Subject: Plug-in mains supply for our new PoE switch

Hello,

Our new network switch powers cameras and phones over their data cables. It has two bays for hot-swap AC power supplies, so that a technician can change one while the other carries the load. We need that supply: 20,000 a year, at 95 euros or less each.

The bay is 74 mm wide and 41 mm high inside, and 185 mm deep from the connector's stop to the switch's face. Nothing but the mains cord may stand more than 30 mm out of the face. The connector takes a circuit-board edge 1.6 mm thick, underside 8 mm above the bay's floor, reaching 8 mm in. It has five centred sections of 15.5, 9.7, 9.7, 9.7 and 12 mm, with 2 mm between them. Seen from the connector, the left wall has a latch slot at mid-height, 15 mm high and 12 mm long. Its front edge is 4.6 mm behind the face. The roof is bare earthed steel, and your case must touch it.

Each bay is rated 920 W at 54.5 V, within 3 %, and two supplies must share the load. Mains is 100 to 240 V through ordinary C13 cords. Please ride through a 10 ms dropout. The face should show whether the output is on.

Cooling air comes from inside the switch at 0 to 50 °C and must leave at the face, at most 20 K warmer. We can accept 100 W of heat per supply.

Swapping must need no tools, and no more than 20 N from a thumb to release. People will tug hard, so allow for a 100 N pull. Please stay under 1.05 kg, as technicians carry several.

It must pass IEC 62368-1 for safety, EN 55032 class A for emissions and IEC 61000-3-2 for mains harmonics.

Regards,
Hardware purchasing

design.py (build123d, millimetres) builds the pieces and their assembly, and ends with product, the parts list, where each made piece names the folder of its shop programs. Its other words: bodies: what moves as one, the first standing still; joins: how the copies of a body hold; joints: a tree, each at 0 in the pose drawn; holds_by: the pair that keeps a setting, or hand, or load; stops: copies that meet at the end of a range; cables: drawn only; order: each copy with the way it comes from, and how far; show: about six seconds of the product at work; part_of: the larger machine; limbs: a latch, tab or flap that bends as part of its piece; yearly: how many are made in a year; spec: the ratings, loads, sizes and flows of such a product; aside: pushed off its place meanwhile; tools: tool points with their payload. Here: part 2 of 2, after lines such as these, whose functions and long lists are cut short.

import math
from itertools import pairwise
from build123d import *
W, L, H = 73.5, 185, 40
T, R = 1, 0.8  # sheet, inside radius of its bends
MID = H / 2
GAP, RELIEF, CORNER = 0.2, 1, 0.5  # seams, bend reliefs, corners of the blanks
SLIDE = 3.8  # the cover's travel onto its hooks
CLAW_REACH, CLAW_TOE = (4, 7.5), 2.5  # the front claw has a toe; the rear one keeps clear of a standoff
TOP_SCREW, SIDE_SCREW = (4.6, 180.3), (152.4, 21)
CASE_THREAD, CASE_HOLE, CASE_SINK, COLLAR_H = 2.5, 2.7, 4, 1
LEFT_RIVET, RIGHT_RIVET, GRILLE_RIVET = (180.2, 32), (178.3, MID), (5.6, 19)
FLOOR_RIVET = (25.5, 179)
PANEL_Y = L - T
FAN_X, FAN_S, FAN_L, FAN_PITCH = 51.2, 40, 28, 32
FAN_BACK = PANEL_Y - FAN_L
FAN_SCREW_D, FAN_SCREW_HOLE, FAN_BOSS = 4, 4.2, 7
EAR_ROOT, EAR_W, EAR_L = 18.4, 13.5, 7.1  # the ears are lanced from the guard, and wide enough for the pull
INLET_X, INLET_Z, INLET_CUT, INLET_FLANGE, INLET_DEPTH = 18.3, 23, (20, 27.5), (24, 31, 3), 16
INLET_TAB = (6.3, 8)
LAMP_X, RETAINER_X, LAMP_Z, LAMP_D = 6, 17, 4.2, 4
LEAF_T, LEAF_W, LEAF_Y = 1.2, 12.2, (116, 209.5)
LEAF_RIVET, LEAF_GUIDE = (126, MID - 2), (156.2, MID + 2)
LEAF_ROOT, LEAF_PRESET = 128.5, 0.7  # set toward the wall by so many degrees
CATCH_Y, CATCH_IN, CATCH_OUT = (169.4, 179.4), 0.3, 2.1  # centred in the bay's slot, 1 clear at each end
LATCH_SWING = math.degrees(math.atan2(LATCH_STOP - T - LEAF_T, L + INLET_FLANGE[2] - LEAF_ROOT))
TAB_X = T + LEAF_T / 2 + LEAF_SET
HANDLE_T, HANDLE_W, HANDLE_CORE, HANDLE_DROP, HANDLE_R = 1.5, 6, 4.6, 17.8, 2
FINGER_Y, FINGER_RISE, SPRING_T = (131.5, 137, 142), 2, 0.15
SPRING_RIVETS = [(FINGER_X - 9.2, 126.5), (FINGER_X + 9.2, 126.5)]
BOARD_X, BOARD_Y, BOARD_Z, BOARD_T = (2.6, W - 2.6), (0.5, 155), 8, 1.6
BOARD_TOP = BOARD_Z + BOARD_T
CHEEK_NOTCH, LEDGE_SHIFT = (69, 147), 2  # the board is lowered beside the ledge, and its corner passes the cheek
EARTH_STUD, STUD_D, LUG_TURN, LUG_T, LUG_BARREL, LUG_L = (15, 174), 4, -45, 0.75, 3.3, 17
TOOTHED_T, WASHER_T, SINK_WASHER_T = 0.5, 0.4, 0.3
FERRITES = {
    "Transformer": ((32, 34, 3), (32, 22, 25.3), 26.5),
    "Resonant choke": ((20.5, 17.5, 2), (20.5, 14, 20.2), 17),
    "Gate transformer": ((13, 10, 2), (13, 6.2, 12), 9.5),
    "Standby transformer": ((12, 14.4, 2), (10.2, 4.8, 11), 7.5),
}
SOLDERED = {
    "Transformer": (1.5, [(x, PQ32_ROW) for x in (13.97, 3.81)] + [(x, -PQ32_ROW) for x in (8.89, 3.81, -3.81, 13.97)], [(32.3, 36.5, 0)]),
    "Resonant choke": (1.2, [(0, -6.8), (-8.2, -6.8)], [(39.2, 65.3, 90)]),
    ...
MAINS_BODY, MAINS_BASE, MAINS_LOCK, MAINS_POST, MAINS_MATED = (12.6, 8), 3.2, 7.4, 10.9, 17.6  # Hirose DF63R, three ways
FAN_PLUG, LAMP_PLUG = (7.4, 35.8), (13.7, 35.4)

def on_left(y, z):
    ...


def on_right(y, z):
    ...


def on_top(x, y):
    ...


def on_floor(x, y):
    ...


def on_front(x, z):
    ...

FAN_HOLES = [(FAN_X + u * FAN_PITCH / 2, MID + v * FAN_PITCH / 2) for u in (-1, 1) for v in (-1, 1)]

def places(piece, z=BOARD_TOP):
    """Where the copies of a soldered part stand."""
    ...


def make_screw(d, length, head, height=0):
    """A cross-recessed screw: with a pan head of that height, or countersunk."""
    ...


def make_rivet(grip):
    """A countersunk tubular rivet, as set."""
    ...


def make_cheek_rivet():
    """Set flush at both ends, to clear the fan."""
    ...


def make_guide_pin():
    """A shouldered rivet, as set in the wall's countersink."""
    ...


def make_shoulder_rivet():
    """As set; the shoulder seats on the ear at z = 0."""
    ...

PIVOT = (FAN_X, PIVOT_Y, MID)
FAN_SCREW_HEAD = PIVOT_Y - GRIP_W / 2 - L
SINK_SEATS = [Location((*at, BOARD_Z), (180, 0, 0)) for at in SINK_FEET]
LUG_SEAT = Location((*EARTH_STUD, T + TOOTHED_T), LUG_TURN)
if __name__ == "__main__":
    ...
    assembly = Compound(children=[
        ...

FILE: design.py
        *[at * Pos(Z=SINK_WASHER_T) * make_screw(CASE_THREAD, 6, 5, 2.1) for at in SINK_SEATS],  # Sink screw
        *[on_front(*at) * make_screw(FAN_SCREW_D, 10, 6, FAN_SCREW_HEAD) for at in FAN_HOLES],  # Fan screw
        *[at * make_screw(CASE_THREAD, 4, CASE_SINK) for at in (on_top(*TOP_SCREW), on_right(*SIDE_SCREW))],  # Cover screw

        *[at * make_rivet(2 * T) for at in (on_left(*LEFT_RIVET), on_floor(*FLOOR_RIVET), on_right(*GRILLE_RIVET))],  # Case rivet
        on_right(*RIGHT_RIVET) * make_cheek_rivet(),  # Cheek rivet-1
        on_left(*LEAF_RIVET) * make_rivet(T + LEAF_T),  # Latch rivet-1
        on_left(*LEAF_GUIDE) * make_guide_pin(),  # Guide pin-1
        *[on_top(*at) * make_rivet(T + SPRING_T) for at in SPRING_RIVETS],  # Spring rivet
        *[Location(PIVOT, (0, side * 90, 0)) * Pos(Z=EAR_ROOT - R) * make_shoulder_rivet() for side in (-1, 1)],  # Handle rivet
    ])


def copies(piece, count, first=1):
    return [f"{piece}-{k}" for k in range(first, first + count)]


def made(folder, material, finish, **more):
    return {"folder": folder, "material": material, "finish": finish, **more}


def bought(name, material, finish, grams, **more):
    return {"bought": name, "material": material, "finish": finish, "grams": grams, **more}


def thread(d, pitch, start, end):
    return [{"male": True, "d": d, "pitch": pitch, "from": [0, 0, -start], "to": [0, 0, -end]}]


def put(what, way, travel):
    return {"put": what, "from": way, "travel": travel}


def lead(d, finish, *points):
    """A wire inside the case, through points with their directions."""
    return {"d": d, "finish": finish, "through": [["case", at, way] for at, way in points]}


ABOVE, BELOW, FRONT, REAR, LEFT, RIGHT = [0, 0, 1], [0, 0, -1], [0, 1, 0], [0, -1, 0], [-1, 0, 0], [1, 0, 0]
STEEL, FAN = "galvanised steel DX51D", "axial fan 40 x 40 x 28, corners R3 or more, 12 V 8 W 28 CFM 650 Pa, four wires"
CLINCHED = [*copies("Standoff", 5), "Earth stud-1"]
ON_BOARD = [f"{piece}-{k + 1}" for piece, (_, _, at) in SOLDERED.items() for k in range(len(at))]
FREE_STANDING = [*[f"{piece}-1" for piece in FERRITES], "Boost choke-1", *copies("Filter choke", 2), "Fuse-1", "Bulk capacitor-1"]
TABS_Y = L - INLET_DEPTH - INLET_TAB[1]
LIVE_END, NEUTRAL_END = [tuple((places("Mains header")[0] * Pos(*pin, MAINS_MATED)).position) for pin in SOLDERED["Mains header"][1]]
LUG, LUG_END = "crimp ring terminal M4, red, 0.5-1.5 mm2", LUG_SEAT * Pos(LUG_L, 0, LUG_BARREL / 2)

product = {
    "name": "Hot-swap 920 W AC power supply module",
    "yearly": 20000,
    "part_of": "network switch",
    "pieces": {
        "Base": made("base", STEEL, "zinc steel"),
        "Cover": made("cover", STEEL, "zinc steel"),
        "Front panel": made("front_panel", STEEL, "zinc steel"),
        "Latch leaf": made("latch_leaf", "stainless steel 304", "stainless steel"),  # half-hard strip, yield 760 MPa
        "Thumb tab": made("thumb_tab", "PC-ABS V0", "#45427f plastic"),
        "Handle": made("handle", "stainless steel 304", "stainless steel"),  # half-hard strip
        "Grip": made("grip", "TPE", "dark grey plastic"),
        "Earthing spring": made("earthing_spring", "stainless spring steel 301", "stainless steel", flexible=True),
        "Label": made("label", "PET", "#dcdcdc plastic"),
        "Liner": made("liner", "PC V0", "black plastic", flexible=True),
        "Top liner": made("top_liner", "PC V0", "black plastic"),
        "Air baffle": made("air_baffle", "foam", "dark grey plastic"),  # flame-retardant, to UL 94 HF-1
        "Main board": made("main_board", "FR4", "#6c8a2a plastic"),
        "Control card": made("control_card", "FR4", "green plastic"),
        "Primary sink": made("primary_sink", "aluminium 6063-T6", "aluminium"),
        "Output sink": made("output_sink", "aluminium 6063-T6", "aluminium"),
        "Control header": bought("right-angle pin header 2 x 8, pitch 2, two pins left out", "PA6-GF30 V0", "black plastic", 0.6),
        "Mains header": bought("Hirose DF63R header, three ways, the middle pin left out, 12 A 630 V", "PA6 V0", "white plastic", 0.7),
        "Mains plug": bought("Hirose DF63-3S plug, 12 A 630 V, crimped on the inlet's leads of AWG 16", "PA6 V0", "white plastic", 1.2),
        "Test header": bought("pin header 2 x 10, pitch 2", "PA6-GF30 V0", "black plastic", 0.6),
        "Transformer": bought("ferrite transformer PQ32/25, 18 : 5 + 5 turns, triple-insulated primary, taped core, 100 uH, 4 kV", "ferrite and copper", "dark grey plastic", 80),
        "Resonant choke": bought("ferrite choke PQ20/20, self-supporting coil on a base plate, 18 uH 7 A, 20 A peak", "ferrite and copper", "dark grey plastic", 24),
        "Gate transformer": bought("gate drive transformer EE13, 1 : 1 : 1", "ferrite and copper", "dark grey plastic", 4),
        "Standby transformer": bought("flyback transformer EE10, 130 : 25 : 20 turns, triple-insulated secondary, taped core, 1.5 mH, 4 kV", "ferrite and copper", "dark grey plastic", 3),
        "Boost choke": bought("toroidal boost choke 200 uH 11 A", "iron powder and copper", "copper", 75),
        "Filter choke": bought("common-mode choke 2 x 2 mH 12 A", "ferrite and copper", "copper", 24),
        "Fuse": bought("sleeved fuse 5 x 20 with leads, T 12.5 A 250 V, soldered in", "ceramic", "black plastic", 1.5),
        "Bulk capacitor": bought("electrolytic capacitor 390 uF 450 V, 25 x 45, 105 C", "aluminium", "#4a2c22 plastic", 38),
        "Switch transistor": bought("MOSFET 650 V 45 mohm, insulated TO-220, up to 7 W loss", "epoxy and copper", "black plastic", 2.3),
        "Boost transistor": bought("MOSFET 650 V 45 mohm, insulated TO-3PFM, 2.1 K/W at most, up to 14 W loss", "epoxy and copper", "black plastic", 6),
        "Boost diode": bought("silicon carbide diode 650 V 10 A, insulated TO-220, 4 W loss", "epoxy and copper", "black plastic", 2.2),
        "Bridge rectifier": bought("bridge rectifier 600 V 25 A, GBJ, up to 16 W loss", "epoxy and copper", "black plastic", 7),
        "Output rectifier": bought("Schottky diode 200 V 30 A, insulated TO-3PFM, 7 W loss", "epoxy and copper", "black plastic", 6),
        "Fan frame": bought(FAN, "PBT-GF30 V0", "black plastic", 28),
        "Fan rotor": bought(FAN, "PBT-GF30 V0", "black plastic", 20),
        "Inlet": bought("C14 inlet, 10 A 250 V (15 A to UL), snap-in for 1 mm sheet, with soldered and sleeved leads", "PA6 V0", "#303030 plastic", 11),
        "Status LED": bought("green panel LED 4 mm in a rear-mounting snap-in holder, with leads and plug, 2 V 10 mA", "epoxy", "grey plastic", 1),
        "Earth stud": {"bought": "STUD M4x8"},
        "Earth lug": bought(LUG, "copper, tinned", "tin", 0.56),
        "Lug sleeve": bought(LUG, "PVC", "red plastic", 0.08),
        "Toothed washer": bought("toothed lock washer M4, 4.3 x 8 x 0.5", "spring steel", "zinc steel", 0.1),
        "Earth nut": {"bought": "ISO4032 M4"},
        "Standoff": {"bought": "STANDOFF M3x8"},
        "Spring washer": bought("curved spring washer M3, 3.2 x 6 x 0.4", "spring steel", "zinc steel", 0.06),
        "Sink washer": bought("curved spring washer M2.5, 2.8 x 5.5 x 0.3", "spring steel", "zinc steel", 0.04),
        "Board screw": {"bought": "ISO7045 M3x6"},
        "Device screw": {"bought": "ISO7045 M3x8"},
        "Sink screw": {"bought": "ISO7045 M2.5x6"},
        "Fan screw": bought("thread-forming fan screw 4 x 10, low head, cross recess", "steel", "zinc steel", 1, threads=thread(FAN_SCREW_D, -1.4, 0, 10)),
        "Cover screw": bought("undercut countersunk screw M2.5 x 4, cross recess, with locking patch", "steel", "zinc steel", 0.2, threads=thread(CASE_THREAD, 0.45, 0.7, 4)),
        "Case rivet": bought("countersunk tubular rivet 2 x 3.2", "steel", "blackened steel", 0.06, set=True),
        "Cheek rivet": bought("countersunk tubular rivet 2 x 2.5", "steel", "blackened steel", 0.05, set=True),

        "Latch rivet": bought("countersunk tubular rivet 2 x 3.4", "steel", "blackened steel", 0.06, set=True),
        "Guide pin": bought("shouldered rivet pin 3 x 3.5, tubular shank 2", "steel", "blackened steel", 0.2, set=True),
        "Spring rivet": bought("countersunk tubular rivet 2 x 2.4", "steel", "blackened steel", 0.05, set=True),
        "Handle rivet": bought("shoulder rivet 2.8 x 1.75, shank 2", "steel", "zinc steel", 0.2, set=True),
    },
    "bodies": {"case": ["Base-1"], "handle": ["Handle-1", "Grip-1"], "rotor": ["Fan rotor-1"]},
    "joins": [
        *[[post, "Base-1", "press"] for post in CLINCHED],  # clinched: the sheet flows into a groove under their heads
        *[[part, "Main board-1", "solder"] for part in ON_BOARD],  # chokes, transformers and the bulk capacitor are also bedded in silicone
        ["Control header-1", "Control card-1", "solder"],
        ["Mains plug-1", "Mains header-1", "snap"],
        ["Thumb tab-1", "Latch leaf-1", "overmould"],
        ["Grip-1", "Handle-1", "overmould"],
        ["Inlet-1", "Front panel-1", "snap"],
        ["Status LED-1", "Front panel-1", "snap"],
        ["Liner-1", "Base-1", "glue"],
        ["Air baffle-1", "Liner-1", "glue"],
        ["Top liner-1", "Cover-1", "glue"],
        ["Label-1", "Cover-1", "glue"],
    ],
    "joints": [
        {"name": "handle", "type": "hinge", "on": "case", "moves": "handle", "at": PIVOT, "axis": RIGHT, "range": [0, 180], "holds_by": "hand"},
        {"name": "fan", "type": "hinge", "on": "case", "moves": "rotor", "at": [FAN_X, PANEL_Y, MID], "axis": REAR},
    ],
    "limbs": [{"name": "latch", "of": "Latch leaf-1", "box": [[-CATCH_OUT - 1, LEAF_ROOT, 0], [TAB_X + 1, LEAF_Y[1] + 1, H]],
               "at": [T + LEAF_T / 2, LEAF_ROOT, MID], "axis": BELOW, "range": [0, LATCH_SWING], "with": ["Thumb tab-1"]}],
    "stops": [
        {"joint": "handle", "at": 0, "between": ["Grip-1", "Fan screw-1"]},
        {"joint": "handle", "at": 180, "between": ["Grip-1", "Fan screw-2"]},
        {"joint": "latch", "at": LATCH_SWING, "between": ["latch", "Inlet-1"]},
    ],
    "cables": [  # the leads of fan and lamp run in insulating sleeves to plugs of their own, and are bedded in silicone on the bulk capacitor
        lead(2.4, "brown plastic", ((INLET_X + 2, TABS_Y, INLET_Z + 7), REAR), ((LIVE_END[0], 154, 33.5), REAR), (LIVE_END, BELOW)),
        lead(2.4, "blue plastic", ((INLET_X + 2, TABS_Y, INLET_Z - 7), REAR), ((22.5, 157.5, 22), ABOVE), ((17.5, 154, 32.5), [-1, -1, 0]), (NEUTRAL_END, BELOW)),
        lead(2.4, "green and yellow plastic", ((INLET_X - 2, TABS_Y, INLET_Z), REAR), ((9.5, 158, 17), BELOW), ((20, 157.5, 9), RIGHT), ((29, 158, 6), BELOW), (tuple(LUG_END.position), [-1, 1, 0])),
        lead(2.6, "black plastic", ((FAN_X - 18, FAN_BACK, 37), REAR), ((20, 150, 36.8), LEFT), ((9, 138, 36), REAR), ((9, 50, 36), REAR), ((*FAN_PLUG, BOARD_TOP + 4), BELOW)),
        lead(1.6, "black plastic", ((LAMP_X, L - 7, LAMP_Z), REAR), ((6, 163, 14), ABOVE), ((6, 145, 35.5), REAR), ((6, 54, 35.5), REAR), ((*LAMP_PLUG, BOARD_TOP + 4), BELOW)),
    ],
    "order": [
        {"put": ["Base-1"]},
        put(CLINCHED, BELOW, 10),
        {"group": "handle", "steps": [{"put": ["Handle-1"]}, put(["Grip-1"], BELOW, 10)]},  # moulded on
        {"group": "panel", "steps": [{"put": ["Front panel-1"]}, put(["@handle"], FRONT, 15), put(["Handle rivet-1"], LEFT, 6), put(["Handle rivet-2"], RIGHT, 6)]},
        put(["@panel"], FRONT, 15),
        put(["Case rivet-1"], LEFT, 5), put(["Case rivet-2"], BELOW, 5), put(["Cheek rivet-1"], RIGHT, 5),
        {"group": "latch", "steps": [{"put": ["Latch leaf-1"]}, put(["Thumb tab-1"], FRONT, 20)]},  # moulded on
        {"put": ["@latch"], "path": [[CATCH_OUT + T + 0.1, 0, 0], [0, 70, 0]]},
        put(["Latch rivet-1"], LEFT, 5), put(["Guide pin-1"], RIGHT, 8),
        put(["Status LED-1"], REAR, 10),
        {"put": ["Liner-1"], "path": [[0, 0, BOARD_Z - T + GAP], [0, -160, 0]]},
        put(["Air baffle-1"], ABOVE, 20),
        # each device is bedded on thermal grease
        {"group": "primary", "steps": [{"put": ["Primary sink-1"]}, put([*copies("Switch transistor", 2), "Boost transistor-1", "Boost diode-1", "Bridge rectifier-1"], LEFT, 10), put(copies("Spring washer", 5, 6), LEFT, 5), put(copies("Device screw", 5), LEFT, 12)]},
        {"group": "output", "steps": [{"put": ["Output sink-1"]}, put(copies("Output rectifier", 2), LEFT, 10), put(copies("Spring washer", 2, 11), LEFT, 5), put(copies("Device screw", 2, 6), LEFT, 12)]},
        {"group": "control", "steps": [{"put": ["Control card-1"]}, put(["Control header-1"], FRONT, 10)]},
        {"group": "board", "steps": [{"put": ["Main board-1"]}, put(["@primary"], ABOVE, 35), put(["@output"], ABOVE, 35), put(copies("Sink washer", 4), BELOW, 5), put([*copies("Sink screw", 4), "Test header-1"], BELOW, 12), put(["@control"], ABOVE, 35), put(["Mains header-1"], ABOVE, 35), put(FREE_STANDING, ABOVE, 35)]},
        {"put": ["@board"], "path": [[LEDGE_SHIFT, 0, 2], [0, 0, 5], [0, -8, 0], [0, 0, 40]]},  # lowered behind the cheek; the liner's right wall gives way
        put(copies("Spring washer", 5), ABOVE, 40), put(copies("Board screw", 5), ABOVE, 40),
        put(["Fan frame-1", "Fan rotor-1"], ABOVE, 45),
        {**put(copies("Fan screw", 4), FRONT, 15), "aside": {copy: [0, HANDLE_DROP, HANDLE_DROP] for copy in ("Handle-1", "Grip-1")}},  # the handle is swung out
        # the inlet comes wired: its lug and its plug go in through the cut-out ahead of it
        put(["Toothed washer-1"], ABOVE, 40), put(["Earth lug-1", "Lug sleeve-1"], ABOVE, 40), put(["Toothed washer-2"], ABOVE, 40), put(["Earth nut-1"], ABOVE, 40),
        put(["Inlet-1"], FRONT, 30), put(["Mains plug-1"], ABOVE, 20),
        {"group": "cover", "steps": [{"put": ["Cover-1"]}, put(["Case rivet-3"], RIGHT, 5), put(["Earthing spring-1"], BELOW, 45), put(copies("Spring rivet", 2), ABOVE, 5), {"put": ["Top liner-1"], "path": [[0, 0, -20], [-CLAW_REACH[1], 0, 0], [0, 0, -25]]}]},
        {"put": ["@cover"], "path": [[0, -SLIDE, 0], [0, 0, 5], [CLAW_REACH[1], 0, 0], [0, 0, 45]]},
        put(["Cover screw-1"], ABOVE, 6), put(["Cover screw-2"], RIGHT, 6),
        put(["Label-1"], ABOVE, 5),
    ],
    "show": [
        {"light": True, "move": {"fan": 1440}, "seconds": 2, "steady": True},
        {"light": False, "move": {"handle": 90}, "seconds": 1.2},
        {"move": {"latch": LATCH_SWING}, "seconds": 0.8},
        {"move": {"latch": 0}, "seconds": 0.8},
        {"move": {"handle": 0}, "seconds": 1.2},
    ],
    "spec": {
        "grams": 937, "volts": 230, "watts": 920,
        "mates": [["Base-1", "CRPS"], ["Inlet-1", "C14"], ["Front panel-1", "fan 40 seat"]],  # of CRPS only the outline
        "swap": {"pull": FRONT, "grip": "Grip-1", "release": "latch", "tools": False},
        "air": {"in": REAR, "watts": 80, "rise": 15},
        "live": {"Primary sink-1": 340, "Fuse-1": 240, "Control card-1": 340, "Control header-1": 340},
        "loads": [{"on": "Grip-1", "newtons": 100, "way": FRONT}],
    },
}
